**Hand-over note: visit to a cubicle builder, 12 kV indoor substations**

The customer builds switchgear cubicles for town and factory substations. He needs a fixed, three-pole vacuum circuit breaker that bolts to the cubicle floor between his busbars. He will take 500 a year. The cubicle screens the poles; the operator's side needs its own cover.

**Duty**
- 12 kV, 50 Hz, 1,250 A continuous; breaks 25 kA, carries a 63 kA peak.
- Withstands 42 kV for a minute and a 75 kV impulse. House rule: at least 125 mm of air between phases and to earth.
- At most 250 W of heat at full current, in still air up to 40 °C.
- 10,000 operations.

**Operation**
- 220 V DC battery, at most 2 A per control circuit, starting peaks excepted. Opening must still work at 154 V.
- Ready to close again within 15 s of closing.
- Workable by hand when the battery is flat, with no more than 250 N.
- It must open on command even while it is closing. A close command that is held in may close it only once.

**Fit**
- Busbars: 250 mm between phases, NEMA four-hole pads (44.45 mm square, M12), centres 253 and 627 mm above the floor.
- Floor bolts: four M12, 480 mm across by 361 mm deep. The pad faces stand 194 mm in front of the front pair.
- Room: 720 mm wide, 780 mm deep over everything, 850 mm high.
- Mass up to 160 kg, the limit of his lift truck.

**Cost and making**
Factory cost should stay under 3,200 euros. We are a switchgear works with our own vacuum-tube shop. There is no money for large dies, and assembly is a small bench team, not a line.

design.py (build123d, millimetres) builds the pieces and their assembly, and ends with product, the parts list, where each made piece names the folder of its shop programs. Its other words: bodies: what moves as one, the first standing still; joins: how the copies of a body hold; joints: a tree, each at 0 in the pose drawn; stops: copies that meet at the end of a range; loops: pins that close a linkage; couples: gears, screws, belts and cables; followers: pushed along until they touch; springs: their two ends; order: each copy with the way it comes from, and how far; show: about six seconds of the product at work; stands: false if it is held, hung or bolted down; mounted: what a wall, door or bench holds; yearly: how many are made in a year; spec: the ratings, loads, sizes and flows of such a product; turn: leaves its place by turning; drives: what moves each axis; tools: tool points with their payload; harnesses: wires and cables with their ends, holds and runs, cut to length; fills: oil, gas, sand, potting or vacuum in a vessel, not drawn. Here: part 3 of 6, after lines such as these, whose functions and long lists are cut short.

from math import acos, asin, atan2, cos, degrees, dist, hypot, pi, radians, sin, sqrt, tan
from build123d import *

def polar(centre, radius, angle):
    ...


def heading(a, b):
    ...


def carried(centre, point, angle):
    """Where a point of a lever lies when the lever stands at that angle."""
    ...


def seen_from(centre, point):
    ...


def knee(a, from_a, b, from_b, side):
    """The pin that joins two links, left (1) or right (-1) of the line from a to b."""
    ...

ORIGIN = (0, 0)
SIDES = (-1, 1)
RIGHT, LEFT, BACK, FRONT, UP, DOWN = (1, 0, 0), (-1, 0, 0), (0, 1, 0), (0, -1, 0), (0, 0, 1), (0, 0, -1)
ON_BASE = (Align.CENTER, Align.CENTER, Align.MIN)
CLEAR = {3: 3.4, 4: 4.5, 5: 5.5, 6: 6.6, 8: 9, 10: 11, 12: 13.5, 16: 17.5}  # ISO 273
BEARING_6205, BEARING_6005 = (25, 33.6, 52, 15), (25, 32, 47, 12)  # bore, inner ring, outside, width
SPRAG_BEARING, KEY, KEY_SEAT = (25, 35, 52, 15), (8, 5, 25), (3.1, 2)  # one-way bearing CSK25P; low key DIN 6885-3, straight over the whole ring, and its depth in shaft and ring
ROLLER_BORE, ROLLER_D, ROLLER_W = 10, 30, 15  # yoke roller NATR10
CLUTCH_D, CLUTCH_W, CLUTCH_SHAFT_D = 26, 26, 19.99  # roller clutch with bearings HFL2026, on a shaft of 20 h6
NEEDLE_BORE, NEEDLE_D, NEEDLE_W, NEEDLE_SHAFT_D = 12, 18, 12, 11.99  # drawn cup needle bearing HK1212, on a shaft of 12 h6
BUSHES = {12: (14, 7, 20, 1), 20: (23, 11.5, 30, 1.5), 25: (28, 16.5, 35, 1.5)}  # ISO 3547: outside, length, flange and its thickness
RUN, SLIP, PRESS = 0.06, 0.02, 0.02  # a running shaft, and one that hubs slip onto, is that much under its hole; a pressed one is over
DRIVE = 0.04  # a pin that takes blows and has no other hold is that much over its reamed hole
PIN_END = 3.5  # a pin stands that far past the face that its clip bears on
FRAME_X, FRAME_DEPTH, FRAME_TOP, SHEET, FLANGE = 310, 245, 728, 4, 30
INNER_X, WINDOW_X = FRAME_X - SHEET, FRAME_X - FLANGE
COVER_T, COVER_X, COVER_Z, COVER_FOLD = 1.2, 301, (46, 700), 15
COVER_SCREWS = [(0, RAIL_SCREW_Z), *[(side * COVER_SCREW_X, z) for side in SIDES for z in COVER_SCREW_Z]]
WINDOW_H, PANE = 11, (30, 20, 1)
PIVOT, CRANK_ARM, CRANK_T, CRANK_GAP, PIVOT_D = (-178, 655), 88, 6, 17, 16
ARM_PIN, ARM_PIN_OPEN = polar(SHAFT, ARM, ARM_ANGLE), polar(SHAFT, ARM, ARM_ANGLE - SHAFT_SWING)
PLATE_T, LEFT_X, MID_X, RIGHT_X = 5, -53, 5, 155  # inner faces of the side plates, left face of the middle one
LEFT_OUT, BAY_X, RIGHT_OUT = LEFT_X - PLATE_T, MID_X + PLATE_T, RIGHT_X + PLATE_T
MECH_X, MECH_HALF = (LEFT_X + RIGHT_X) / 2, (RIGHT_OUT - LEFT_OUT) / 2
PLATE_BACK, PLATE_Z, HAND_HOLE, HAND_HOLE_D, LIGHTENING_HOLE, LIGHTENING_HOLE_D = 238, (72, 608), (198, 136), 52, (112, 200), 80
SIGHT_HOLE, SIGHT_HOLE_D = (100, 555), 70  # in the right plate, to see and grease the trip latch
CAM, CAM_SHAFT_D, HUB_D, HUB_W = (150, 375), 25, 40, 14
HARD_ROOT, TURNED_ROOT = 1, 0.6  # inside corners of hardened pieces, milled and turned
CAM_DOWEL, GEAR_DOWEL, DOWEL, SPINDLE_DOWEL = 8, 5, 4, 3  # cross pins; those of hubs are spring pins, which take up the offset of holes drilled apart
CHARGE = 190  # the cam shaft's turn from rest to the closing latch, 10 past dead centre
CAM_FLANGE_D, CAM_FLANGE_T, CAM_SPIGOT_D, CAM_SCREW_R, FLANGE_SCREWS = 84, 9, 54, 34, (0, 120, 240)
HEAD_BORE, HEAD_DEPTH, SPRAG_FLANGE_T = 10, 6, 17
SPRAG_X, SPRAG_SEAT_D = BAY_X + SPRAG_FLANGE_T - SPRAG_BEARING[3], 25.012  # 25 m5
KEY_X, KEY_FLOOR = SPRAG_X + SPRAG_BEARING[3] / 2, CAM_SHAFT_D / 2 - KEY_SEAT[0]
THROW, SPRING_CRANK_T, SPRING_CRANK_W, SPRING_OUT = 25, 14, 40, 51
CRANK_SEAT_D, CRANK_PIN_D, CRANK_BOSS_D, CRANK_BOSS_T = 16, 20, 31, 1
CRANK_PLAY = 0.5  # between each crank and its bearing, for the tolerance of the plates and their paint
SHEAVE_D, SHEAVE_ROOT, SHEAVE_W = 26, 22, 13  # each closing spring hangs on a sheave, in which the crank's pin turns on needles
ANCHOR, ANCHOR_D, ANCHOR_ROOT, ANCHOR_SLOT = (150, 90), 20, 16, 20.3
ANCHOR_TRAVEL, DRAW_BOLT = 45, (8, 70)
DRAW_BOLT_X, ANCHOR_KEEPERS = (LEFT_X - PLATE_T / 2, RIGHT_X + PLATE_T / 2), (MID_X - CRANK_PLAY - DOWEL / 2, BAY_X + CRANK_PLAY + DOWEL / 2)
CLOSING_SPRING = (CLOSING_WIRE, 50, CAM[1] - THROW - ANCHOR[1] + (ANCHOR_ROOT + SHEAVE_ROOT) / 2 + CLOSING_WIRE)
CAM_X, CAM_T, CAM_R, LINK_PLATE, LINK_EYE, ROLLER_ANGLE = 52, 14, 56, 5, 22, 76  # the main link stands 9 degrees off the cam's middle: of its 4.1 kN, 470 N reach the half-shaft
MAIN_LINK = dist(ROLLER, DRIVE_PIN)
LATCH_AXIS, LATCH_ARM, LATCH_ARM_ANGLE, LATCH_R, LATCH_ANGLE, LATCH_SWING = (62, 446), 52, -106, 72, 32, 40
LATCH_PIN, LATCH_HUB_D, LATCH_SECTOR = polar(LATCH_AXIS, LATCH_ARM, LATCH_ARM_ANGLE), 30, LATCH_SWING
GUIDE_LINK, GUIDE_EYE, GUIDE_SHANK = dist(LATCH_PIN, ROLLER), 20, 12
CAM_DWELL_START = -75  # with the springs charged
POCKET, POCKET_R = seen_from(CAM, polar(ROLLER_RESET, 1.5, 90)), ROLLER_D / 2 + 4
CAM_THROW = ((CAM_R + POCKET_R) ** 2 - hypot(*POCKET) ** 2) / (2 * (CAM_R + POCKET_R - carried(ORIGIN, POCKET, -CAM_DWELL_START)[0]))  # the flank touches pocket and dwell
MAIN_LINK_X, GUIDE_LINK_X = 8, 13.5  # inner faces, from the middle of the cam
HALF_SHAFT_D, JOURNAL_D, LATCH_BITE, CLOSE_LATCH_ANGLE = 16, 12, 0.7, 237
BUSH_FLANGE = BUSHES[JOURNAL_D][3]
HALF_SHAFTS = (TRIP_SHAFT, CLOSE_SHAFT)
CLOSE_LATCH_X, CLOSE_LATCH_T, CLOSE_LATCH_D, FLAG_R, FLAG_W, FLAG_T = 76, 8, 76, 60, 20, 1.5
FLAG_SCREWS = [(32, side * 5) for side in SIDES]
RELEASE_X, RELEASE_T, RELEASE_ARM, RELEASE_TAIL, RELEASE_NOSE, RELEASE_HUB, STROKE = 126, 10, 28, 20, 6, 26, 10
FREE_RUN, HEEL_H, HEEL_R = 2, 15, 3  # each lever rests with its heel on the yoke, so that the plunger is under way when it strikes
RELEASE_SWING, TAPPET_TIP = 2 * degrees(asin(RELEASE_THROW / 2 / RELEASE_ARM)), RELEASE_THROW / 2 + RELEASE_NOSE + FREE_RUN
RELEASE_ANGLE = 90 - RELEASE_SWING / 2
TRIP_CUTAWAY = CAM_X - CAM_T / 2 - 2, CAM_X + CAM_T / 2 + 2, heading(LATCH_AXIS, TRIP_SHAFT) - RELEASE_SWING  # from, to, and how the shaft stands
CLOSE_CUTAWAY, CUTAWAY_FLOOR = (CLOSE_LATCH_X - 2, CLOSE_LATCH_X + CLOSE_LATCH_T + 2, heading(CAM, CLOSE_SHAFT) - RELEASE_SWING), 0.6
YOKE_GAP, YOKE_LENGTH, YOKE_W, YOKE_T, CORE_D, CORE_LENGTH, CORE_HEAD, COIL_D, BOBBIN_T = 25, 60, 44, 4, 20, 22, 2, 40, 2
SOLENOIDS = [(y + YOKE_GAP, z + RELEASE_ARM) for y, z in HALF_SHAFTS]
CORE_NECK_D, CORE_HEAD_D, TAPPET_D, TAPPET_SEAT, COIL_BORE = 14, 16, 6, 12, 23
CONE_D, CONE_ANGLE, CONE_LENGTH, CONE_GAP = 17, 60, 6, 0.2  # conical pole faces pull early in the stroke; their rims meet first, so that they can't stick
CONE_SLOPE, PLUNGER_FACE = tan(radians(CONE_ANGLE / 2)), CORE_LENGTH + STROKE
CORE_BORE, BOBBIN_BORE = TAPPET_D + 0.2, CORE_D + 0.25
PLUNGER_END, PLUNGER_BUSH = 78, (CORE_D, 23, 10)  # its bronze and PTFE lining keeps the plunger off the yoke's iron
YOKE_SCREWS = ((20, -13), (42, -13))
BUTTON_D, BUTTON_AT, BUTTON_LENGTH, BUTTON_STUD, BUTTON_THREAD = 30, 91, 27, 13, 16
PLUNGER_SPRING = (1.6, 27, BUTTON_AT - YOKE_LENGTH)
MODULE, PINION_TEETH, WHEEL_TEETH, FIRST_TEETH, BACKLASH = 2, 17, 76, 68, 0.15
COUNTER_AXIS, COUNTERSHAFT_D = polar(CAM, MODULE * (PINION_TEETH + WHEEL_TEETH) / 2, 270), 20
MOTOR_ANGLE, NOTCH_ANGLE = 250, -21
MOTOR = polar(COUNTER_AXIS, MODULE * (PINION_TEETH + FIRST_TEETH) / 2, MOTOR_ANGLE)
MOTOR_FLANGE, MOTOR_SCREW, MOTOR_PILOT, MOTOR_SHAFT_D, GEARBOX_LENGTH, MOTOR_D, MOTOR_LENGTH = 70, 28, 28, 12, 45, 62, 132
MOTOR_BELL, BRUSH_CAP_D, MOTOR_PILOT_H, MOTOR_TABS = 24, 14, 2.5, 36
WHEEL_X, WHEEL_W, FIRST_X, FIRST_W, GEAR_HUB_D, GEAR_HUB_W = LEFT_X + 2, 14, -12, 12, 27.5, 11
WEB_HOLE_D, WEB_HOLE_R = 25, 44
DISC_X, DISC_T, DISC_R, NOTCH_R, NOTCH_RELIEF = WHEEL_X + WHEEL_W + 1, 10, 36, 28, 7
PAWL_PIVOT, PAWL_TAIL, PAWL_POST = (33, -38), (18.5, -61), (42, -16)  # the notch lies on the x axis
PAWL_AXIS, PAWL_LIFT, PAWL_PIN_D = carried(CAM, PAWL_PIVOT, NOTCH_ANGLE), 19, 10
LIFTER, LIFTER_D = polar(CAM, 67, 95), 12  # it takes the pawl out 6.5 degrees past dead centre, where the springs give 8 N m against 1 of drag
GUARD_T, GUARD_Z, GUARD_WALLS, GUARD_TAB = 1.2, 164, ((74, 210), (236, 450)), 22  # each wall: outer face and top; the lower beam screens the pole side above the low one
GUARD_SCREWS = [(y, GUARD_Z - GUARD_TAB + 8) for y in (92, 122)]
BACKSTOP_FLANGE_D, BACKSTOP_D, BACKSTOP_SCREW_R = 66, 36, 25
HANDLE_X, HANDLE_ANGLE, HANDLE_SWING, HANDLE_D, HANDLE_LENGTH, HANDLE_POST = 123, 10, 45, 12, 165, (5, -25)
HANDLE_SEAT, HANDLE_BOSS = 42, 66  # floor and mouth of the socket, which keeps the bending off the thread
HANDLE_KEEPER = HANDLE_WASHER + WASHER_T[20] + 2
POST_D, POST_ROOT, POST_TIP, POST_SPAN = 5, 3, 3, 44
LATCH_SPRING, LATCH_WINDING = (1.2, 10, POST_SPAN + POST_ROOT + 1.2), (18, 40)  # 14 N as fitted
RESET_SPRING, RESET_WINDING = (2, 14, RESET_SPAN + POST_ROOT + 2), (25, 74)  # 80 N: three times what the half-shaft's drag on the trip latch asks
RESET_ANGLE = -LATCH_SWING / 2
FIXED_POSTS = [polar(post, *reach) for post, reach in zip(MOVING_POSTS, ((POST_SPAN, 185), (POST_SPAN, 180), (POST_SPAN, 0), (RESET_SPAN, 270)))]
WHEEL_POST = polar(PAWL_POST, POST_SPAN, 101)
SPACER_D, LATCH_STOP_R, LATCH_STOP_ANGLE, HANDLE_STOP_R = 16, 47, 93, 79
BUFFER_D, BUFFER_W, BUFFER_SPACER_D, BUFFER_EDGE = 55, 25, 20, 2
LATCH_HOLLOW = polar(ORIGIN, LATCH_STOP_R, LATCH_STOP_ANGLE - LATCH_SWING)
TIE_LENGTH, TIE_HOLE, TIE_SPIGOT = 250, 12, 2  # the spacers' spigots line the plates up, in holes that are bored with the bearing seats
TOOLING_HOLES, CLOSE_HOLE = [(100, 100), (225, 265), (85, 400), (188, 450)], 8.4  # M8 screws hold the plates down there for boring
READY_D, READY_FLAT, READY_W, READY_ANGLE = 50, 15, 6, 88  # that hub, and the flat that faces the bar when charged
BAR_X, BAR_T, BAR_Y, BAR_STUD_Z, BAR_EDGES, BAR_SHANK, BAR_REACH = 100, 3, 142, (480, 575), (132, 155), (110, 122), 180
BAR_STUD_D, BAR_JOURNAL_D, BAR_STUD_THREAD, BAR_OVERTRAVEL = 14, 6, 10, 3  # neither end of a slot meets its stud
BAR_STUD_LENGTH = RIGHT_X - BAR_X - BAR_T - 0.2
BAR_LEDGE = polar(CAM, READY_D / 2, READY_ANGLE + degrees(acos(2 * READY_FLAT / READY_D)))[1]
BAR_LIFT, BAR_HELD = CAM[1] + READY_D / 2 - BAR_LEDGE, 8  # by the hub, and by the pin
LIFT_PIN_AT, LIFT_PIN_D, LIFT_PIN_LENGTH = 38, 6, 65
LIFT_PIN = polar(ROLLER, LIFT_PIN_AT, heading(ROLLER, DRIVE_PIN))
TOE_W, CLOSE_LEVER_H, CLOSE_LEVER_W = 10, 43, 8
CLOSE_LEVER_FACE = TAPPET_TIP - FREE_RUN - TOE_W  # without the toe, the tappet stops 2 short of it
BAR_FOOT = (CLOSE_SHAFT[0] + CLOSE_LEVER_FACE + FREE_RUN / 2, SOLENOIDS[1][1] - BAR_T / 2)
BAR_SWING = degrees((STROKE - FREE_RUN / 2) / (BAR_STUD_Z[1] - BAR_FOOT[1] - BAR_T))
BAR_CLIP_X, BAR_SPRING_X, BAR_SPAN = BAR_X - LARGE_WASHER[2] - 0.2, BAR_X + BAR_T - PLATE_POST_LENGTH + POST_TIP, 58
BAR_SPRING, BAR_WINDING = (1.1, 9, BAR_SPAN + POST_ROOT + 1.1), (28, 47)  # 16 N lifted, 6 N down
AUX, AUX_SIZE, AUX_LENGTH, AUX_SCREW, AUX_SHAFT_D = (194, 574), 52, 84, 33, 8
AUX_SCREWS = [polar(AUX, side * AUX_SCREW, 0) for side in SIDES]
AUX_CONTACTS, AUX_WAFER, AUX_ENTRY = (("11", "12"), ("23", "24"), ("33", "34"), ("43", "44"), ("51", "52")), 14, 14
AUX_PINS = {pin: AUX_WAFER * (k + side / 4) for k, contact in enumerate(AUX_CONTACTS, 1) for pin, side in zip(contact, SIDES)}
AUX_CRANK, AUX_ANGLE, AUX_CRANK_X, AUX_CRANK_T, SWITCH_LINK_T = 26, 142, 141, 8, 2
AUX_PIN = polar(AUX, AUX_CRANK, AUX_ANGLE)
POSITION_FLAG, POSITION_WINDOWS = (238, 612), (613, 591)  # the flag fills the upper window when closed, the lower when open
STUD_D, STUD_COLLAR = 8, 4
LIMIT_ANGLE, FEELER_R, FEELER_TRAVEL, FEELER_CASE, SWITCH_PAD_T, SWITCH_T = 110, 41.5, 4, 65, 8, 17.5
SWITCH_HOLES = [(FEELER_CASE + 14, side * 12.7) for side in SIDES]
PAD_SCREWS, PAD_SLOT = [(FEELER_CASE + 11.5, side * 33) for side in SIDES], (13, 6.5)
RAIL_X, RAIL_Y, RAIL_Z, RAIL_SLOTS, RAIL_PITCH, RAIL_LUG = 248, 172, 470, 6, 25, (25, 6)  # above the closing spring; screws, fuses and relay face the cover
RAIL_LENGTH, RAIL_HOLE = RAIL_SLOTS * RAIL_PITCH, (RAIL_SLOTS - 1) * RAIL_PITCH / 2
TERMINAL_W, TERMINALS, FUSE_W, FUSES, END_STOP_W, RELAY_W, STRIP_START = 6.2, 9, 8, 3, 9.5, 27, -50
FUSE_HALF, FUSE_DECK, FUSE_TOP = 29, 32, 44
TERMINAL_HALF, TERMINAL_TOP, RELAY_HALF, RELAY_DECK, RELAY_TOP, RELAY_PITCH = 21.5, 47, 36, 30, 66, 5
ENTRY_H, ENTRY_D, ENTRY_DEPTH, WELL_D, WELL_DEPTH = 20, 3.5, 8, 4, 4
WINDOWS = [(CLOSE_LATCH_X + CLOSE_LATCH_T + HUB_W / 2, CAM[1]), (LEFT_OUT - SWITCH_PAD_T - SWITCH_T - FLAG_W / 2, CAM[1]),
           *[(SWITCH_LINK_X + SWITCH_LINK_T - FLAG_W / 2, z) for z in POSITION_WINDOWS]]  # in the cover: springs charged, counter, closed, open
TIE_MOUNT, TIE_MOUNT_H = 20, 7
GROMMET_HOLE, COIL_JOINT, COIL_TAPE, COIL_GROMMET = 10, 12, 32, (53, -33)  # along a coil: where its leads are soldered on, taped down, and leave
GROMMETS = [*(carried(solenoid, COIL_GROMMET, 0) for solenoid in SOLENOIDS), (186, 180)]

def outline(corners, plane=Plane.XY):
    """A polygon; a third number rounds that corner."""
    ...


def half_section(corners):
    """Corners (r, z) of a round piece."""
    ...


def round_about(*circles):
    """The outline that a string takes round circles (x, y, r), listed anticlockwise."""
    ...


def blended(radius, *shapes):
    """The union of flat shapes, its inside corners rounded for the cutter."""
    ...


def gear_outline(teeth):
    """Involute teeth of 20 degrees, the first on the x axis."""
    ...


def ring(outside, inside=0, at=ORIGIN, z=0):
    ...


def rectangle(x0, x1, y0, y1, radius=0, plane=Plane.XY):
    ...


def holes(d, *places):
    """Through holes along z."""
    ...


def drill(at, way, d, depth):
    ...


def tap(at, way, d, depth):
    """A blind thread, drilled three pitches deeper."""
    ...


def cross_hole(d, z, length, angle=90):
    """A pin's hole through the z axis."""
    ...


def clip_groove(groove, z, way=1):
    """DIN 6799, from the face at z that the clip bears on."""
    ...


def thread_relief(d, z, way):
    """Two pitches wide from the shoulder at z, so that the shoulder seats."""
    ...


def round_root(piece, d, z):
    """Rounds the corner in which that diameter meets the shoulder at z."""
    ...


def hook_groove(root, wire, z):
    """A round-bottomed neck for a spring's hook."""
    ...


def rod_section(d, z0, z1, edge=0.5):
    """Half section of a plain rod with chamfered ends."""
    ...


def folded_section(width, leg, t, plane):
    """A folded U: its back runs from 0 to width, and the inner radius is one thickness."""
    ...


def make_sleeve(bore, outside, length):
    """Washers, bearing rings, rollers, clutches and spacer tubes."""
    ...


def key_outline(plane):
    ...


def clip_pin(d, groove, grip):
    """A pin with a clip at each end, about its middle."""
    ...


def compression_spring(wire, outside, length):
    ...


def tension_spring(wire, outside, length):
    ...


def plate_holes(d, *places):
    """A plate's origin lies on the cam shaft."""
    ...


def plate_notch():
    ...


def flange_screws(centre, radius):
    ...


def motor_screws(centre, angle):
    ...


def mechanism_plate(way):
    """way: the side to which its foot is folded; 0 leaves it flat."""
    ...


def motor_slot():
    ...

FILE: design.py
def make_middle_plate():
    with BuildPart() as plate:
        add(mechanism_plate(0))
        plate_holes(BUSHES[COUNTERSHAFT_D][0], COUNTER_AXIS)
        plate_holes(BUSHES[JOURNAL_D][0], *HALF_SHAFTS, LATCH_AXIS)
        plate_holes(MOTOR_PILOT, MOTOR)
        plate_holes(5, *motor_screws(MOTOR, MOTOR_ANGLE))
        extrude(motor_slot(), PLATE_T, mode=Mode.SUBTRACT)
        plate_holes(CLOSE_HOLE, LIFTER)
        plate_notch()
    return plate.part


def make_right_plate():
    with BuildPart() as plate:
        add(mechanism_plate(1))
        plate_holes(BACKSTOP_D, COUNTER_AXIS)
        plate_holes(5, *flange_screws(COUNTER_AXIS, BACKSTOP_SCREW_R))
        plate_holes(BUSHES[JOURNAL_D][0], *HALF_SHAFTS, LATCH_AXIS)
        plate_holes(POST_D, *FIXED_POSTS)
        plate_holes(CLEAR[4], *[carried(solenoid, screw, 0) for solenoid in SOLENOIDS for screw in YOKE_SCREWS])
        plate_holes(GROMMET_HOLE, *GROMMETS)
        plate_holes(SIGHT_HOLE_D, SIGHT_HOLE)
        plate_holes(LIGHTENING_HOLE_D, LIGHTENING_HOLE)
        plate_holes(AUX_SHAFT_D + 2, AUX)
        plate_holes(5, *AUX_SCREWS)
        plate_holes(CLEAR[5], *[(BAR_Y, z) for z in BAR_STUD_Z])
        plate_holes(5, *[carried(CAM, screw, LIMIT_ANGLE) for screw in PAD_SCREWS])
    return plate.part


def spacer(length, d=SPACER_D):
    with BuildPart() as tube:
        extrude(ring(d), length)
        revolve(rod_section(TIE_HOLE - RUN, -TIE_SPIGOT, length + TIE_SPIGOT, 0.3))
        holes(CLEAR[8], ORIGIN)
    return tube.part


def make_short_spacer():
    return spacer(MID_X - LEFT_X)


def make_long_spacer():
    return spacer(RIGHT_X - BAY_X)


def make_buffer_spacer():
    return spacer(RIGHT_X - BAY_X, BUFFER_SPACER_D)


def sunk_screw_holes(radius, face):
    for place in flange_screws(ORIGIN, radius):
        holes(CLEAR[5], place)
        drill((*place, face), DOWN, HEAD_BORE, HEAD_DEPTH)


def bearing_housing(bearing, flange_t, passage):
    """The flange stands on z = 0; a relief keeps the floor off the inner ring."""
    *_, outside, width = bearing
    with BuildPart() as housing:
        revolve(rod_section(CAM_FLANGE_D, 0, flange_t))
        revolve(rod_section(CAM_SPIGOT_D - RUN, -PLATE_T, 1))
        holes(passage, ORIGIN)
        drill((0, 0, flange_t), DOWN, outside - 6, width + 0.5)
        drill((0, 0, flange_t), DOWN, outside - PRESS, width)
        sunk_screw_holes(CAM_SCREW_R, flange_t)
    return housing.part


def make_cam_housing():
    return bearing_housing(BEARING_6005, CAM_FLANGE_T, CAM_SHAFT_D + 2)


def make_sprag_housing():
    """The middle bearing turns one way only: the cam overruns after closing, and must not swing back off its dwell."""
    return bearing_housing(SPRAG_BEARING, SPRAG_FLANGE_T, CAM_SHAFT_D + 2 * KEY_SEAT[1] + 2)


def make_backstop_housing():
    with BuildPart() as housing:
        revolve(rod_section(BACKSTOP_FLANGE_D, 0, CAM_FLANGE_T))
        revolve(rod_section(BACKSTOP_D - RUN, -PLATE_T, CLUTCH_W - PLATE_T))
        holes(CLUTCH_D - PRESS, ORIGIN)
        sunk_screw_holes(BACKSTOP_SCREW_R, CAM_FLANGE_T)
    return housing.part


# ================================================================ mechanism: cam shaft and closing springs
CRANK_IN = MECH_HALF + CAM_FLANGE_T + CRANK_PLAY + CRANK_BOSS_T
SHEAVE_AT = MECH_HALF + SPRING_OUT - CRANK_IN - SPRING_CRANK_T  # from the crank's outer face
CLOSE_LATCH_REST = CLOSE_LATCH_ANGLE - CHARGE
CAM_PINS = [(MECH_X - CRANK_IN - SPRING_CRANK_T / 2, 270), (DISC_X + DISC_T + HUB_W / 2, NOTCH_ANGLE), (CAM_X + (CAM_T + HUB_W) / 2, -CHARGE),
            (CLOSE_LATCH_X + CLOSE_LATCH_T + HUB_W / 2, CLOSE_LATCH_REST), (MECH_X + CRANK_IN + SPRING_CRANK_T / 2, 270)]  # x, and how the hub stands


def pinned_hub(z, d=HUB_D, width=HUB_W, bore=CAM_SHAFT_D, pin=CAM_DOWEL):
    extrude(ring(d, z=z), width)
    holes(bore, ORIGIN)
    cross_hole(pin, z + width / 2, d)


def hardened_hub(z, d=HUB_D, *sizes):
    """Its root is rounded, or the quench would crack it."""
    r = d / 2
    revolve(half_section([(r - 1, z - 1), (r + 1.5, z - 1), (r + 1.5, z), (r, z, HARD_ROOT), (r, z + 2), (r - 1, z + 2)]))
    pinned_hub(z, d, *sizes)


def make_cam_shaft():
    """The hubs slip on; the outer bearings sit on j5 lands, and the one-way bearing is pressed on as well as keyed."""
    half = CRANK_IN + SPRING_CRANK_T
    with BuildPart() as shaft:
        revolve(rod_section(CAM_SHAFT_D - SLIP, -half, half, 1))
        for side in SIDES:
            extrude(ring(CAM_SHAFT_D, z=side * (MECH_HALF + CAM_FLANGE_T)), -side * BEARING_6005[3])
        extrude(ring(SPRAG_SEAT_D, z=SPRAG_X - MECH_X), SPRAG_BEARING[3])
        for x, angle in CAM_PINS:
            cross_hole(CAM_DOWEL, x - MECH_X, HUB_D, angle + 90)
        extrude(key_outline(Plane((KEY_FLOOR, 0, KEY_X - MECH_X), UP, RIGHT)), KEY[1], mode=Mode.SUBTRACT)
    return shaft.part


def make_closing_cam():
    """As it stands when charged: a pocket in which the roller resets, an eccentric flank that lifts it, and the dwell."""
    centre, nose = polar(ORIGIN, CAM_THROW, CAM_DWELL_START), knee(ORIGIN, CAM_R, POCKET, POCKET_R, 1)
    with BuildPart() as cam:
        with BuildSketch() as profile:
            with BuildLine():
                CenterArc(centre, CAM_R - CAM_THROW, CAM_DWELL_START, heading(centre, POCKET) - CAM_DWELL_START)
                CenterArc(POCKET, POCKET_R, heading(POCKET, nose), (heading(POCKET, centre) - heading(POCKET, nose)) % 360)
                CenterArc(ORIGIN, CAM_R, heading(ORIGIN, nose), (CAM_DWELL_START - heading(ORIGIN, nose)) % 360)
            make_face()
            fillet(profile.vertices().sort_by_distance((*nose, 0))[0], 1)
        extrude(amount=CAM_T)
        hardened_hub(CAM_T)
    return cam.part


def make_closing_latch():
    """The face that lands on the half-shaft lies on the x axis. The interlock bar rides on the end of the hub."""
    top = CLOSE_LATCH_T + HUB_W
    with BuildPart() as latch:
        extrude(blended(8, ring(CLOSE_LATCH_D), outline([ORIGIN, (10, -30), polar(ORIGIN, LATCH_R, -8), (LATCH_R, 0)])), CLOSE_LATCH_T)
        holes(4, *[carried(ORIGIN, screw, -CLOSE_LATCH_ANGLE) for screw in FLAG_SCREWS])
        z, r = CLOSE_LATCH_T, READY_D / 2
        revolve(half_section([(0, z - 1), (r + 1.5, z - 1), (r + 1.5, z), (r, z, HARD_ROOT), (r, top + READY_W), (0, top + READY_W)]))  # the hub, its root rounded for the quench
        holes(CAM_SHAFT_D, ORIGIN)
        cross_hole(CAM_DOWEL, z + HUB_W / 2, READY_D + 2)
        flat = Rot(0, 0, READY_ANGLE - CLOSE_LATCH_ANGLE) * rectangle(READY_FLAT, READY_D, top, top + 2 * READY_W, HARD_ROOT, Plane.XZ)
        extrude(flat, READY_D, both=True, mode=Mode.SUBTRACT)
    return latch.part


def make_charge_flag():
    t, foot = FLAG_T, READY_D / 2 + 2
    with BuildPart() as flag:
        extrude(outline([(foot, 0), (FLAG_R, 0, 2 * t), (FLAG_R, HUB_W), (FLAG_R - t, HUB_W), (FLAG_R - t, t, t), (foot, t)], Plane.XZ), FLAG_W / 2, both=True)
        holes(CLEAR[4], *FLAG_SCREWS)
    return flag.part


def make_drive_disc():
    with BuildPart() as disc:
        extrude(ring(2 * DISC_R), DISC_T)
        extrude(rectangle(NOTCH_R, DISC_R + 1, -DISC_R, 0), DISC_T, mode=Mode.SUBTRACT)
        holes(NOTCH_RELIEF, (NOTCH_R, -NOTCH_RELIEF / 2))
        hardened_hub(DISC_T)
    return disc.part


def make_spring_crank():
    with BuildPart() as crank:
        extrude(round_about((0, 0, SPRING_CRANK_W / 2), (THROW, 0, SPRING_CRANK_W / 2)), SPRING_CRANK_T)
        extrude(ring(CRANK_BOSS_D), -CRANK_BOSS_T)
        holes(CAM_SHAFT_D, ORIGIN)
        holes(CRANK_SEAT_D, (THROW, 0))
        cross_hole(CAM_DOWEL, SPRING_CRANK_T / 2, SPRING_CRANK_W)
    return crank.part


def make_crank_pin():
    """Pressed into the crank below z = 0; its hardened journal is the needles' inner race."""
    collar, clip = (SHEAVE_AT + side * (SHEAVE_W / 2 + 0.2) for side in SIDES)
    with BuildPart() as pin:
        revolve(rod_section(CRANK_PIN_D, 0, collar, 0.3))
        revolve(rod_section(CRANK_SEAT_D + DRIVE, 0.5 - SPRING_CRANK_T, 2))
        revolve(rod_section(NEEDLE_SHAFT_D, 0, clip + PIN_END))
        round_root(pin, NEEDLE_SHAFT_D, collar)
        clip_groove(10, clip)
    return pin.part


def make_spring_sheave():
    with BuildPart() as sheave:
        revolve(rod_section(SHEAVE_D, -SHEAVE_W / 2, SHEAVE_W / 2))
        hook_groove(SHEAVE_ROOT, CLOSING_SPRING[0] / 2 + 0.25, 0)
        holes(NEEDLE_D - PRESS, ORIGIN)
    return sheave.part


def make_anchor_rod():
    hook = MECH_HALF + SPRING_OUT
    with BuildPart() as rod:
        revolve(rod_section(ANCHOR_D, -hook - 9, hook + 9, 1))
        for side in SIDES:
            hook_groove(ANCHOR_ROOT, CLOSING_SPRING[0] / 2 + 1, side * hook)
        for x in DRAW_BOLT_X:
            cross_hole(DRAW_BOLT[0], x - MECH_X, 2 * ANCHOR_D)
        for x in ANCHOR_KEEPERS:
            cross_hole(DOWEL - PRESS, x - MECH_X, 2 * ANCHOR_D, 0)
    return rod.part


def make_closing_spring():
    return tension_spring(*CLOSING_SPRING)


def make_reset_spring():
    return tension_spring(*RESET_SPRING)


def make_latch_spring():
    return tension_spring(*LATCH_SPRING)


# ================================================================ mechanism: charging train
PINION_W = WHEEL_W + 2
GEAR_PINS = (WHEEL_X + PINION_W + GEAR_HUB_W / 2, FIRST_X - GEAR_HUB_W / 2)
MOTOR_PINION_X = FIRST_X + (FIRST_W + PINION_W) / 2
MOTOR_PIN_X = MOTOR_PINION_X - PINION_W - GEAR_HUB_W / 2


def make_charging_wheel():
    with BuildPart() as wheel:
        extrude(gear_outline(WHEEL_TEETH), WHEEL_W)
        holes(BUSHES[CAM_SHAFT_D][0], ORIGIN)
        holes(PAWL_PIN_D, PAWL_PIVOT)
        holes(WEB_HOLE_D, *[polar(ORIGIN, WEB_HOLE_R, angle) for angle in range(90, 271, 60)])
        holes(POST_D, WHEEL_POST)
    return wheel.part


def make_first_wheel():
    with BuildPart() as wheel:
        extrude(gear_outline(FIRST_TEETH), FIRST_W)
        extrude(ring(GEAR_HUB_D), -3.4)
        pinned_hub(FIRST_W, GEAR_HUB_D, GEAR_HUB_W, COUNTERSHAFT_D, GEAR_DOWEL)
        for z in (0, FIRST_W):
            round_root(wheel, GEAR_HUB_D, z)
        holes(WEB_HOLE_D, *[polar(ORIGIN, WEB_HOLE_R, angle) for angle in range(0, 360, 60)])
    return wheel.part


def pinion(bore, pin):
    with BuildPart() as gear:
        extrude(gear_outline(PINION_TEETH), PINION_W)
        pinned_hub(PINION_W, GEAR_HUB_D, GEAR_HUB_W, bore, pin)
        round_root(gear, GEAR_HUB_D, PINION_W)
    return gear.part


def make_charging_pinion():
    return pinion(COUNTERSHAFT_D, GEAR_DOWEL)


def make_motor_pinion():
    return pinion(MOTOR_SHAFT_D, DOWEL)


def make_countershaft():
    with BuildPart() as shaft:
        revolve(rod_section(CLUTCH_SHAFT_D, LEFT_OUT - 5, RIGHT_X + CLUTCH_W, 1))
        for x in GEAR_PINS:
            cross_hole(GEAR_DOWEL, x, GEAR_HUB_D)
        for side in SIDES:
            cross_hole(DOWEL, HANDLE_X + side * HANDLE_KEEPER, COUNTERSHAFT_D)
    return shaft.part


def make_pawl():
    nose = [(NOTCH_R, -32), (39, -42), (48, -16, 6), (38, 1), (NOTCH_R, 1)]
    with BuildPart() as pawl:
        extrude(blended(4, outline([(*seen_from(PAWL_PIVOT, corner), *corner[2:]) for corner in nose]), round_about((0, 0, 9), (*seen_from(PAWL_PIVOT, PAWL_TAIL), 4))), DISC_T)
        extrude(ring(-2 * PAWL_PIVOT[1] - RUN), DISC_T, mode=Mode.INTERSECT)  # the nose is an arc about the pivot, so that it lifts under load
        holes(PAWL_PIN_D, ORIGIN)
        holes(POST_D, seen_from(PAWL_PIVOT, PAWL_POST))
    return pawl.part


def stud(d, seat, collar, grip, groove):
    """Pressed in below z = 0; what turns or slides on it lies between its collar and a clip."""
    with BuildPart() as pin:
        revolve(rod_section(d + PRESS, -seat, collar))
        extrude(ring(d + STUD_COLLAR), collar)
        revolve(rod_section(d - RUN, -1, collar + grip + 0.2 + PIN_END))
        clip_groove(groove, collar + grip + 0.2)
    return pin.part


def make_pawl_pin():
    return stud(PAWL_PIN_D, WHEEL_W - 0.5, 1, DISC_T, 8)


def make_pawl_lifter():
    with BuildPart() as post:
        revolve(rod_section(LIFTER_D, 0, MID_X - DISC_X))
        revolve(rod_section(8, -PLATE_T - 11, 1))
    return post.part


def make_gear_guard():
    """Screens the gears on the operator's side while the cover is off, and catches their grease. Its floor lies on z = 0; x and y are the breaker's."""
    t, ((front, front_top), (back, back_top)) = GUARD_T, [(y, z - GUARD_Z) for y, z in GUARD_WALLS]
    edge, (first, _), (last, _) = LEFT_X + 2 * t, *GUARD_SCREWS
    trough = [(front, front_top), (front, 0, 2 * t), (back, 0, 2 * t), (back, back_top), (back - t, back_top), (back - t, t, t), (front + t, t, t), (front + t, front_top)]
    tab = [(edge + t, t), (LEFT_X, t, 2 * t), (LEFT_X, -GUARD_TAB), (LEFT_X + t, -GUARD_TAB), (LEFT_X + t, 0, t), (edge + t, 0)]
    with BuildPart() as guard:
        extrude(outline(trough, Plane.YZ.offset(edge)), MID_X - 2 * t - edge)
        extrude(outline(tab, Plane.XZ.offset(-(first + last) / 2)), (last - first) / 2 + 10, both=True)
        for y, z in GUARD_SCREWS:
            drill((LEFT_X, y, z - GUARD_Z), RIGHT, CLEAR[5], t)
    return guard.part


def make_motor_case():
    """Long screws pass through the gearbox; the end bell carries two brush caps and a block of three tabs."""
    with BuildPart() as case:
        extrude(rectangle(-MOTOR_FLANGE / 2, MOTOR_FLANGE / 2, -MOTOR_FLANGE / 2, MOTOR_FLANGE / 2, 6), -GEARBOX_LENGTH)
        extrude(ring(MOTOR_D), MOTOR_BELL - MOTOR_LENGTH)
        revolve(rod_section(MOTOR_D + 4, -MOTOR_LENGTH, MOTOR_BELL - MOTOR_LENGTH, 2))
        with Locations(Plane((0, 0, MOTOR_BELL / 2 - MOTOR_LENGTH), z_dir=RIGHT)):
            Cylinder(BRUSH_CAP_D / 2, MOTOR_D + 14)
        extrude(rectangle(-6, 6, -MOTOR_TABS, 0, 1, Plane.XY.offset(-MOTOR_LENGTH)), MOTOR_BELL)
        extrude(ring(MOTOR_PILOT - RUN), MOTOR_PILOT_H)
        drill((0, 0, MOTOR_PILOT_H), DOWN, MOTOR_SHAFT_D + RUN, MOTOR_PILOT_H + 24)
        holes(CLEAR[5], *motor_screws(ORIGIN, 0))
    return case.part


def make_motor_shaft():
    with BuildPart() as shaft:
        revolve(rod_section(MOTOR_SHAFT_D, -24, 36))
        cross_hole(DOWEL, BAY_X - MOTOR_PIN_X, GEAR_HUB_D)
    return shaft.part


def make_handle_hub():
    with BuildPart() as hub:
        extrude(blended(5, round_about((0, 0, 19), (*HANDLE_POST, 6)), rectangle(0, HANDLE_BOSS, -10, 10)), CLUTCH_W)
        holes(CLUTCH_D - PRESS, ORIGIN)
        holes(POST_D, HANDLE_POST)
        drill((HANDLE_BOSS, 0, CLUTCH_W / 2), LEFT, HANDLE_D + SLIP, HANDLE_BOSS - HANDLE_SEAT)
        tap((HANDLE_SEAT, 0, CLUTCH_W / 2), LEFT, 10, 19)
    return hub.part


def make_charging_handle():
    with BuildPart() as handle:
        revolve(rod_section(HANDLE_D, HANDLE_SEAT, HANDLE_LENGTH, 0.3))
        revolve(rod_section(10, HANDLE_SEAT - 16, HANDLE_SEAT + 1, 1))
        revolve(rod_section(8, HANDLE_LENGTH - 1, HANDLE_LENGTH + 12, 1))
        thread_relief(10, HANDLE_SEAT, -1)
        thread_relief(8, HANDLE_LENGTH, 1)
    return handle.part


def make_handle_knob():
    """Ball knob, DIN 319."""
    with BuildPart() as knob:
        with Locations((0, 0, 13)):
            Sphere(16)
        split(bisect_by=Plane.XY)
        drill((0, 0, 0), UP, 8, 15)
    return knob.part

# ================================================================ mechanism: links, latches and releases
def make_main_link():
    with BuildPart() as link:
        extrude(round_about((0, 0, LINK_EYE / 2), (MAIN_LINK, 0, LINK_EYE / 2)), LINK_PLATE)
        holes(ROLLER_BORE, ORIGIN, (MAIN_LINK, 0))
        holes(LIFT_PIN_D - PRESS, (LIFT_PIN_AT, 0))
    return link.part


def make_link_web():
    """Welded between the main links, so that they buckle as one."""
    with BuildPart() as web:
        Box(2 * MAIN_LINK_X, CRANK_T, 120)
    return web.part


def make_guide_link():
    """Its shank clears the cam's hub when the roller lies in the pocket."""
    with BuildPart() as link:
        extrude(blended(10, rectangle(0, GUIDE_LINK, -GUIDE_SHANK / 2, GUIDE_SHANK / 2), ring(GUIDE_EYE), ring(GUIDE_EYE, at=(GUIDE_LINK, 0))), LINK_PLATE)
        holes(ROLLER_BORE, ORIGIN, (GUIDE_LINK, 0))
    return link.part


ARM_GRIP, ROLLER_GRIP = MAIN_LINK_X + LINK_PLATE + 0.2, GUIDE_LINK_X + LINK_PLATE + 0.2


def make_arm_pin():
    return clip_pin(ROLLER_BORE, 8, 2 * ARM_GRIP)


def make_link_pin():
    return clip_pin(ROLLER_BORE, 8, 2 * ROLLER_GRIP)


def make_link_spacer():
    return make_sleeve(ROLLER_BORE + 0.2, SPACER_D, GUIDE_LINK_X - CAM_T / 2 - 0.2)


def make_trip_latch(face_angle=LATCH_ANGLE):
    """The sector's leading face bears on the half-shaft. Once tripped, its hollow takes the buffer, and its rim keeps the half-shaft turned."""
    r, edge = BUFFER_D / 2, BUFFER_EDGE
    with BuildPart() as hollow:
        revolve(half_section([(0, 0), (r + edge, 0), (r, edge), (r, CAM_T - edge), (r + edge, CAM_T), (0, CAM_T)]))
    with BuildSketch() as sector:
        Circle(LATCH_R)
        add(outline([ORIGIN, (0, -20), *[polar(ORIGIN, k * LATCH_R, LATCH_ANGLE - LATCH_SECTOR) for k in (1, 2)], polar(ORIGIN, 2 * LATCH_R, face_angle)]), mode=Mode.INTERSECT)
    with BuildPart() as latch:
        extrude(blended(5, round_about((0, 0, 17), (*seen_from(LATCH_AXIS, LATCH_PIN), 8)), sector.sketch), CAM_T)
        holes(ROLLER_BORE, seen_from(LATCH_AXIS, LATCH_PIN))
        with Locations(LATCH_HOLLOW):
            add(hollow.part, mode=Mode.SUBTRACT)
        hardened_hub(CAM_T, LATCH_HUB_D, RELEASE_T, HALF_SHAFT_D, DOWEL)
    return latch.part


LATCH_HUB_X = CAM_X + (CAM_T + RELEASE_T) / 2
LEVER_PINS = [(RELEASE_X, LATCH_AXIS, RESET_ANGLE), (LATCH_HUB_X, LATCH_AXIS, 0)]


def latch_shaft_blank():
    """z is the breaker's x."""
    shoulders = BAY_X + BUSH_FLANGE + 0.1, RIGHT_X - BUSH_FLANGE - 0.1
    with BuildPart() as shaft:
        revolve(rod_section(HALF_SHAFT_D - SLIP, *shoulders))
        revolve(rod_section(JOURNAL_D - RUN, MID_X - 1, RIGHT_OUT + 1))
        for z in shoulders:
            round_root(shaft, JOURNAL_D - RUN, z)
    return shaft.part


def make_latch_shaft():
    with BuildPart() as shaft:
        add(latch_shaft_blank())
        cross_hole(DOWEL, LATCH_HUB_X, RELEASE_HUB)
        cross_hole(DOWEL, RELEASE_X, RELEASE_HUB, RESET_ANGLE + 90)
    return shaft.part


def half_shaft(start, end, angle):
    """Cut away to its middle on the -x side, where the latch passes once the shaft has turned."""
    with BuildPart() as shaft:
        add(latch_shaft_blank())
        extrude(rectangle(-HALF_SHAFT_D, CUTAWAY_FLOOR, start, end, HARD_ROOT, Plane.XZ), HALF_SHAFT_D, both=True, mode=Mode.SUBTRACT)
        cross_hole(DOWEL, RELEASE_X, RELEASE_HUB, RELEASE_ANGLE + 90 - angle)
    return shaft.part


def make_trip_shaft():
    return half_shaft(*TRIP_CUTAWAY)


def make_close_shaft():
    return half_shaft(*CLOSE_CUTAWAY)


def pinned_lever(shape, post):
    with BuildPart() as lever:
        extrude(shape, RELEASE_T)
        holes(HALF_SHAFT_D, ORIGIN)
        holes(POST_D, (post, 0))
        cross_hole(DOWEL, RELEASE_T / 2, RELEASE_HUB + 2)
    return lever.part


def at_rest(y, z):
    """A point of a half-shaft's lever, from where it lies beside the shaft."""
    return carried(ORIGIN, (y, z), -RELEASE_ANGLE)


def half_shaft_lever(*arm):
    tail = round_about((0, 0, RELEASE_HUB / 2), (-RELEASE_TAIL, 0, 6))
    heel = round_about((0, 0, 9), (*at_rest(YOKE_GAP - HEEL_R, HEEL_H), HEEL_R))
    return pinned_lever(blended(3, tail, heel, *arm), -RELEASE_TAIL)


def make_release_lever():
    return half_shaft_lever(rectangle(0, RELEASE_ARM, -4, 4), ring(2 * RELEASE_NOSE, at=(RELEASE_ARM, 0)))


def make_close_lever():
    """The interlock bar's toe slides up its flat face."""
    face, back = CLOSE_LEVER_FACE, CLOSE_LEVER_FACE - CLOSE_LEVER_W
    return half_shaft_lever(outline([at_rest(back, 0), at_rest(face, 0), (*at_rest(face, CLOSE_LEVER_H), 1), (*at_rest(back, CLOSE_LEVER_H), 3)]))


def make_reset_arm():
    return pinned_lever(round_about((0, 0, RELEASE_HUB / 2), (RELEASE_TAIL, 0, 6)), RELEASE_TAIL)


def make_solenoid_yoke():
    """The plunger's axis is z; the back lies on the right plate."""
    back = RIGHT_X - RELEASE_X
    with BuildPart() as yoke:
        extrude(folded_section(YOKE_LENGTH, back + 17, YOKE_T, Plane((back, 0, 0), UP, FRONT)), YOKE_W / 2, both=True)
        holes(CORE_NECK_D, ORIGIN)
        drill((0, 0, YOKE_LENGTH), DOWN, PLUNGER_BUSH[1], YOKE_T)
        for along, below in YOKE_SCREWS:
            drill((back, -below, along), LEFT, 4, YOKE_T)
    return yoke.part


def core_blank(stub):
    """Its shoulder takes the plunger's blow; the neck stands that far out of the yoke."""
    with BuildPart() as core:
        extrude(ring(CORE_D - 0.2, CORE_BORE, z=YOKE_T), CORE_LENGTH - YOKE_T)
        extrude(ring(CORE_NECK_D - SLIP, CORE_BORE, z=-stub), stub + YOKE_T)
        revolve(half_section([(0, CORE_LENGTH), (CONE_D / 2, CORE_LENGTH), (0, CORE_LENGTH - CONE_D / 2 / CONE_SLOPE)]), mode=Mode.SUBTRACT)
    return core.part


def make_solenoid_core():
    """As riveted into the yoke."""
    with BuildPart() as core:
        add(core_blank(CORE_HEAD))
        extrude(ring(CORE_HEAD_D, CORE_BORE), -CORE_HEAD)
    return core.part


def make_coil_bobbin():
    length = YOKE_LENGTH - 2 * YOKE_T
    with BuildPart() as bobbin:
        extrude(ring(COIL_D, BOBBIN_BORE), length)
        extrude(ring(2 * COIL_D, COIL_BORE, z=BOBBIN_T), length - 2 * BOBBIN_T, mode=Mode.SUBTRACT)
    return bobbin.part


def make_coil_winding():
    return make_sleeve(COIL_BORE, COIL_D - 2, YOKE_LENGTH - 2 * YOKE_T - 2 * BOBBIN_T)


def make_plunger():
    cone_r, tip = CONE_D / 2 - CONE_GAP, PLUNGER_FACE - CONE_LENGTH
    with BuildPart() as plunger:
        revolve(rod_section(CORE_D - RUN, PLUNGER_FACE, PLUNGER_END, 0.3))
        revolve(half_section([(0, tip), (cone_r - CONE_LENGTH * CONE_SLOPE, tip), (cone_r, PLUNGER_FACE), (0, PLUNGER_FACE)]))
        revolve(rod_section(10, YOKE_LENGTH, BUTTON_AT, 0.3))
        revolve(rod_section(8, YOKE_LENGTH, BUTTON_AT + BUTTON_STUD, 1))
        thread_relief(8, BUTTON_AT, 1)
        drill((0, 0, tip), UP, TAPPET_D - 0.2, TAPPET_SEAT + 1)
        drill((0, 0, tip), UP, TAPPET_D, TAPPET_SEAT)
    return plunger.part


def make_plunger_bush():
    bore, outside, length = PLUNGER_BUSH
    return make_sleeve(bore + 0.04, outside + PRESS, length)


def make_plunger_spring():
    return compression_spring(*PLUNGER_SPRING)


def make_tappet():
    """Pressed into the plunger; of brass, so that no flux passes the gap through it."""
    with BuildPart() as tappet:
        revolve(rod_section(TAPPET_D + 1.5 * PRESS, TAPPET_TIP - YOKE_GAP, PLUNGER_FACE - CONE_LENGTH + TAPPET_SEAT))
        clip_groove(5, -CORE_HEAD, -1)
    return tappet.part


def make_button():
    with BuildPart() as button:
        revolve(half_section([(0, 0), (BUTTON_D / 2, 0), (BUTTON_D / 2, BUTTON_LENGTH, 2), (0, BUTTON_LENGTH)]))
        tap((0, 0, 0), UP, 8, BUTTON_THREAD)
    return button.part


# ================================================================ switches, interlock, terminals and cover
def screw_terminal(entry, into, well, down):
    """The opening for a wire, and the well of its clamping screw."""
    drill(entry, into, ENTRY_D, ENTRY_DEPTH)
    drill(well, down, WELL_D, WELL_DEPTH)


def make_auxiliary_switch():
    """One wafer for each contact; all clamping screws face the open top."""
    half = AUX_SIZE / 2
    with BuildPart() as switch:
        extrude(rectangle(-AUX_SCREW - 7, AUX_SCREW + 7, -half, half, 4), 3)
        extrude(rectangle(-half, half, -half, half, 8), AUX_LENGTH)
        holes(CLEAR[5], *[(side * AUX_SCREW, 0) for side in SIDES])
        drill((0, 0, 0), UP, AUX_SHAFT_D + RUN, 30)
        with BuildSketch(*[Plane.XY.offset(z - 0.5) for z in range(AUX_WAFER // 2, AUX_LENGTH, AUX_WAFER)]):
            Rectangle(2 * AUX_SIZE, 2 * AUX_SIZE)
            RectangleRounded(AUX_SIZE - 2, AUX_SIZE - 2, 7, mode=Mode.SUBTRACT)
        extrude(amount=1, mode=Mode.SUBTRACT)
        for z in AUX_PINS.values():
            screw_terminal((-half, AUX_ENTRY, z), RIGHT, (ENTRY_DEPTH + WELL_D - half, half, z), FRONT)
    return switch.part


def make_auxiliary_spindle():
    with BuildPart() as spindle:
        revolve(rod_section(AUX_SHAFT_D, AUX_CRANK_X - RIGHT_OUT, 30))
        cross_hole(SPINDLE_DOWEL, AUX_CRANK_X + AUX_CRANK_T / 2 - RIGHT_OUT, 2 * AUX_SHAFT_D)
    return spindle.part


def make_switch_crank():
    with BuildPart() as crank:
        extrude(round_about((-AUX_SHAFT_D / 2, 0, 8), (AUX_CRANK, 0, 8)), AUX_CRANK_T)
        holes(AUX_SHAFT_D, ORIGIN, (AUX_CRANK, 0))
        cross_hole(SPINDLE_DOWEL, AUX_CRANK_T / 2, 16)
    return crank.part


def make_switch_pin():
    return stud(STUD_D, AUX_CRANK_T - 0.5, 1, SWITCH_LINK_T, 6)


def make_switch_link():
    """Turns the auxiliary switch; its folded tab is the position flag."""
    top, (y, z), t = seen_from(AUX_PIN, ARM_PIN), seen_from(AUX_PIN, POSITION_FLAG), SWITCH_LINK_T
    with BuildPart() as link:
        extrude(round_about((0, 0, 9), (*top, 9)), t)
        extrude(outline([(0, t), (y, t, 2 * t), (y, t - FLAG_W), (y - t, t - FLAG_W), (y - t, 0, t), (0, 0)], Plane.XZ.offset(-z)), 10, both=True)
        holes(STUD_D + 0.2, ORIGIN, top)
    return link.part


def make_interlock_bar():
    """As it lies when down; x and y are the breaker's y and z. It slides on its studs, and swings about the upper one when the tappet pushes its toe."""
    t, (toe_y, toe_z), (front, back), (shank_front, shank_back), (lower, upper) = BAR_T, BAR_FOOT, BAR_EDGES, BAR_SHANK, BAR_STUD_Z
    toe, ankle, hook, top = RELEASE_X + RELEASE_T / 2 - BAR_X, toe_z + 8, LIFT_PIN[1] + LIFT_PIN_D / 2 - BAR_HELD, upper + 12
    r = BAR_JOURNAL_D / 2 + 0.1
    with BuildPart() as bar:
        extrude(outline([(toe_y, ankle), (toe_y + TOE_W, ankle), (shank_back, ankle + 9, 5), (shank_back, BAR_LEDGE, 3), (BAR_REACH, BAR_LEDGE, 2), (BAR_REACH, BAR_LEDGE + 9, 3),
                         (back, BAR_LEDGE + 22, 5), (back, hook, 2), (BAR_REACH, hook, 2), (BAR_REACH, hook + 9, 3), (back, hook + 18, 5), (back, top, 5), (front, top, 5),
                         (front, BAR_LEDGE + 44, 10), (shank_front, BAR_LEDGE + 9, 10), (shank_front, ankle + 12, 5)]), t)
        extrude(outline([(ankle, 0), (toe_z, 0, 2 * t), (toe_z, toe), (toe_z + t, toe), (toe_z + t, t, t), (ankle, t)], Plane.YZ.offset(toe_y)), TOE_W)
        for z in BAR_STUD_Z:
            sway = (upper - z) * tan(radians(BAR_SWING + 0.5))
            extrude(rectangle(BAR_Y - r, BAR_Y + r + sway, z - BAR_LIFT - BAR_OVERTRAVEL - r, z + BAR_OVERTRAVEL + r, 2), t, mode=Mode.SUBTRACT)
        holes(POST_D, (BAR_Y, lower + BAR_SPAN - BAR_LIFT))
    return bar.part


def make_bar_stud():
    """Screwed to the right plate at z = 0; the bar's spring hangs in the last groove of the lower one."""
    neck = RIGHT_X - BAR_SPRING_X
    with BuildPart() as post:
        revolve(rod_section(BAR_STUD_D, 0, BAR_STUD_LENGTH))
        revolve(rod_section(BAR_JOURNAL_D - RUN, 1, neck + POST_TIP))
        clip_groove(5, RIGHT_X - BAR_CLIP_X)
        extrude(ring(BAR_STUD_D, POST_ROOT, z=neck), 0.8, both=True, mode=Mode.SUBTRACT)
        tap((0, 0, 0), UP, 5, BAR_STUD_THREAD)
    return post.part


def make_bar_spring():
    return tension_spring(*BAR_SPRING)


def make_switch_pad():
    """Set on its slots: the limit switch changes over 5 degrees past dead centre, and the counter gets its whole stroke."""
    with BuildPart() as pad:
        with BuildSketch():
            add(rectangle(FEELER_CASE, FEELER_CASE + 23, -44, 44, 2))
            with Locations(*PAD_SCREWS):
                SlotOverall(*PAD_SLOT, mode=Mode.SUBTRACT)
        extrude(amount=SWITCH_PAD_T)
        holes(4, *SWITCH_HOLES)
    return pad.part


def make_limit_switch():
    """Its plunger points at the cam shaft, which is the origin."""
    with BuildPart() as switch:
        extrude(rectangle(FEELER_CASE, FEELER_CASE + 24, -24.5, 24.5, 2), SWITCH_T)
        with Locations(Plane((FEELER_CASE, 0, SWITCH_T / 2), z_dir=LEFT)):
            Cylinder(6, 14, align=ON_BASE)
        drill((FEELER_R, 0, SWITCH_T / 2), RIGHT, 8 + RUN, 30 + FEELER_TRAVEL)
        holes(4.3, *SWITCH_HOLES)
    return switch.part


def make_counter():
    with BuildPart() as counter:
        add(make_limit_switch())
        extrude(rectangle(FEELER_CASE, FEELER_CASE + 28, -8, 8, 2, Plane.XY.offset(SWITCH_T)), FLAG_W)
        with Locations((FEELER_CASE + 28, 0, SWITCH_T + FLAG_W / 2)):
            Box(2, 6, FLAG_W - 3, mode=Mode.SUBTRACT)  # the window of the number wheels
    return counter.part


def make_feeler():
    with BuildPart() as feeler:
        revolve(half_section([(0, 0), (4, 0, 3.5), (4, 30), (0, 30)]))
    return feeler.part


def make_terminal_rail():
    """Hat rail 35 x 7.5, EN 60715; its back lies on y = 0."""
    half = [(13.5, 0), (13.5, 6.5), (17.5, 6.5), (17.5, 7.5), (12.5, 7.5), (12.5, 1)]
    with BuildPart() as rail:
        extrude(outline(half + [(-x, y) for x, y in reversed(half)]), RAIL_LENGTH / 2, both=True)
        with BuildSketch(Plane.XZ):
            with GridLocations(0, RAIL_PITCH, 1, RAIL_SLOTS):
                SlotOverall(15, 5.3, rotation=90)
        extrude(amount=-1, mode=Mode.SUBTRACT)
    return rail.part


def rail_unit(width, half):
    """A unit whose foot hooks behind the lips of the hat rail."""
    half = [(17.6, 7.5), (17.6, 6.4), (16.5, 6.4), (17.6, 4), (half[0][0], 4), *half]
    with BuildPart() as unit:
        extrude(outline(half + [(-x, y) for x, y in reversed(half)]), width)
    return unit.part


def make_terminal():
    with BuildPart() as block:
        add(rail_unit(TERMINAL_W, [(TERMINAL_HALF, 32), (19, 36), (18, TERMINAL_TOP)]))
        for side in SIDES:
            screw_terminal((side * TERMINAL_HALF, ENTRY_H, TERMINAL_W / 2), (-side, 0, 0), (side * (TERMINAL_HALF - ENTRY_DEPTH), TERMINAL_TOP, TERMINAL_W / 2), FRONT)
    return block.part


def make_fuse_terminal():
    with BuildPart() as block:
        add(rail_unit(FUSE_W, [(FUSE_HALF, FUSE_DECK)]))
        extrude(rectangle(-17, 17, FUSE_DECK - 3, FUSE_TOP, 2, Plane.XY.offset(0.5)), FUSE_W - 1)  # the hinged carrier
        for side in SIDES:
            screw_terminal((side * FUSE_HALF, ENTRY_H, FUSE_W / 2), (-side, 0, 0), (side * (FUSE_HALF - ENTRY_DEPTH), FUSE_DECK, FUSE_W / 2), FRONT)
    return block.part


def make_end_stop():
    return rail_unit(END_STOP_W, [(22, 22), (10, 33)])


def make_relay():
    """Plugged into its socket."""
    with BuildPart() as relay:
        add(rail_unit(RELAY_W, [(RELAY_HALF, RELAY_DECK)]))
        extrude(rectangle(-14, 14, 3, RELAY_W - 3, 1.5, Plane.XZ.offset(-RELAY_TOP)), RELAY_TOP - RELAY_DECK)
        for z in (RELAY_W / 2 + k * RELAY_PITCH for k in range(-2, 3)):
            for side in SIDES:
                screw_terminal((side * RELAY_HALF, ENTRY_H, z), (-side, 0, 0), (side * (RELAY_HALF - ENTRY_DEPTH), RELAY_DECK, z), FRONT)
    return relay.part


def make_grommet():
    r = GROMMET_HOLE / 2
    with BuildPart() as grommet:
        revolve(half_section([(3.5, -2), (r + 2, -2, 1), (r + 2, 0), (r, 0), (r, PLATE_T), (r + 0.8, PLATE_T), (r - 0.5, PLATE_T + 2), (3.5, PLATE_T + 2)]))
    return grommet.part


def make_tie_mount():
    with BuildPart() as mount:
        Box(TIE_MOUNT, TIE_MOUNT, 2, align=ON_BASE)
        Box(11, 7, TIE_MOUNT_H, align=ON_BASE)
        with Locations((0, 0, 2)):
            Box(5.5, 7, 2.5, align=ON_BASE, mode=Mode.SUBTRACT)
    return mount.part


def make_cover():
    """The inner face lies on y = 0; x and z are the breaker's."""
    t, (bottom, top), lip = COVER_T, COVER_Z, WINDOW_X - 2
    reach = FRAME_DEPTH + t - COUNTER_AXIS[0]
    slot = [COUNTER_AXIS[1] + reach * tan(radians(angle)) for angle in (HANDLE_ANGLE - HANDLE_SWING, HANDLE_ANGLE)]
    with BuildPart() as cover:
        extrude(rectangle(-COVER_X, COVER_X, bottom + 8, top, 4, Plane.XZ), -t)
        extrude(outline([(t, bottom + 8), (t, bottom, 2 * t), (-COVER_FOLD, bottom), (-COVER_FOLD, bottom + t), (0, bottom + t, t), (0, bottom + 8)], Plane.YZ), lip, both=True)
        with BuildSketch(Plane.XZ):
            with Locations(*COVER_SCREWS):
                Circle(3.75)
            with Locations(*[(RELEASE_X, z) for _, z in SOLENOIDS]):
                Circle(BUTTON_D / 2 + 1.5)
            with Locations((HANDLE_X, sum(slot) / 2)):
                SlotCenterToCenter(slot[1] - slot[0] + 6, HANDLE_D + 3, rotation=90)
            with Locations(*WINDOWS):
                RectangleRounded(FLAG_W, WINDOW_H, 2)
        extrude(amount=-t, mode=Mode.SUBTRACT)
    return cover.part
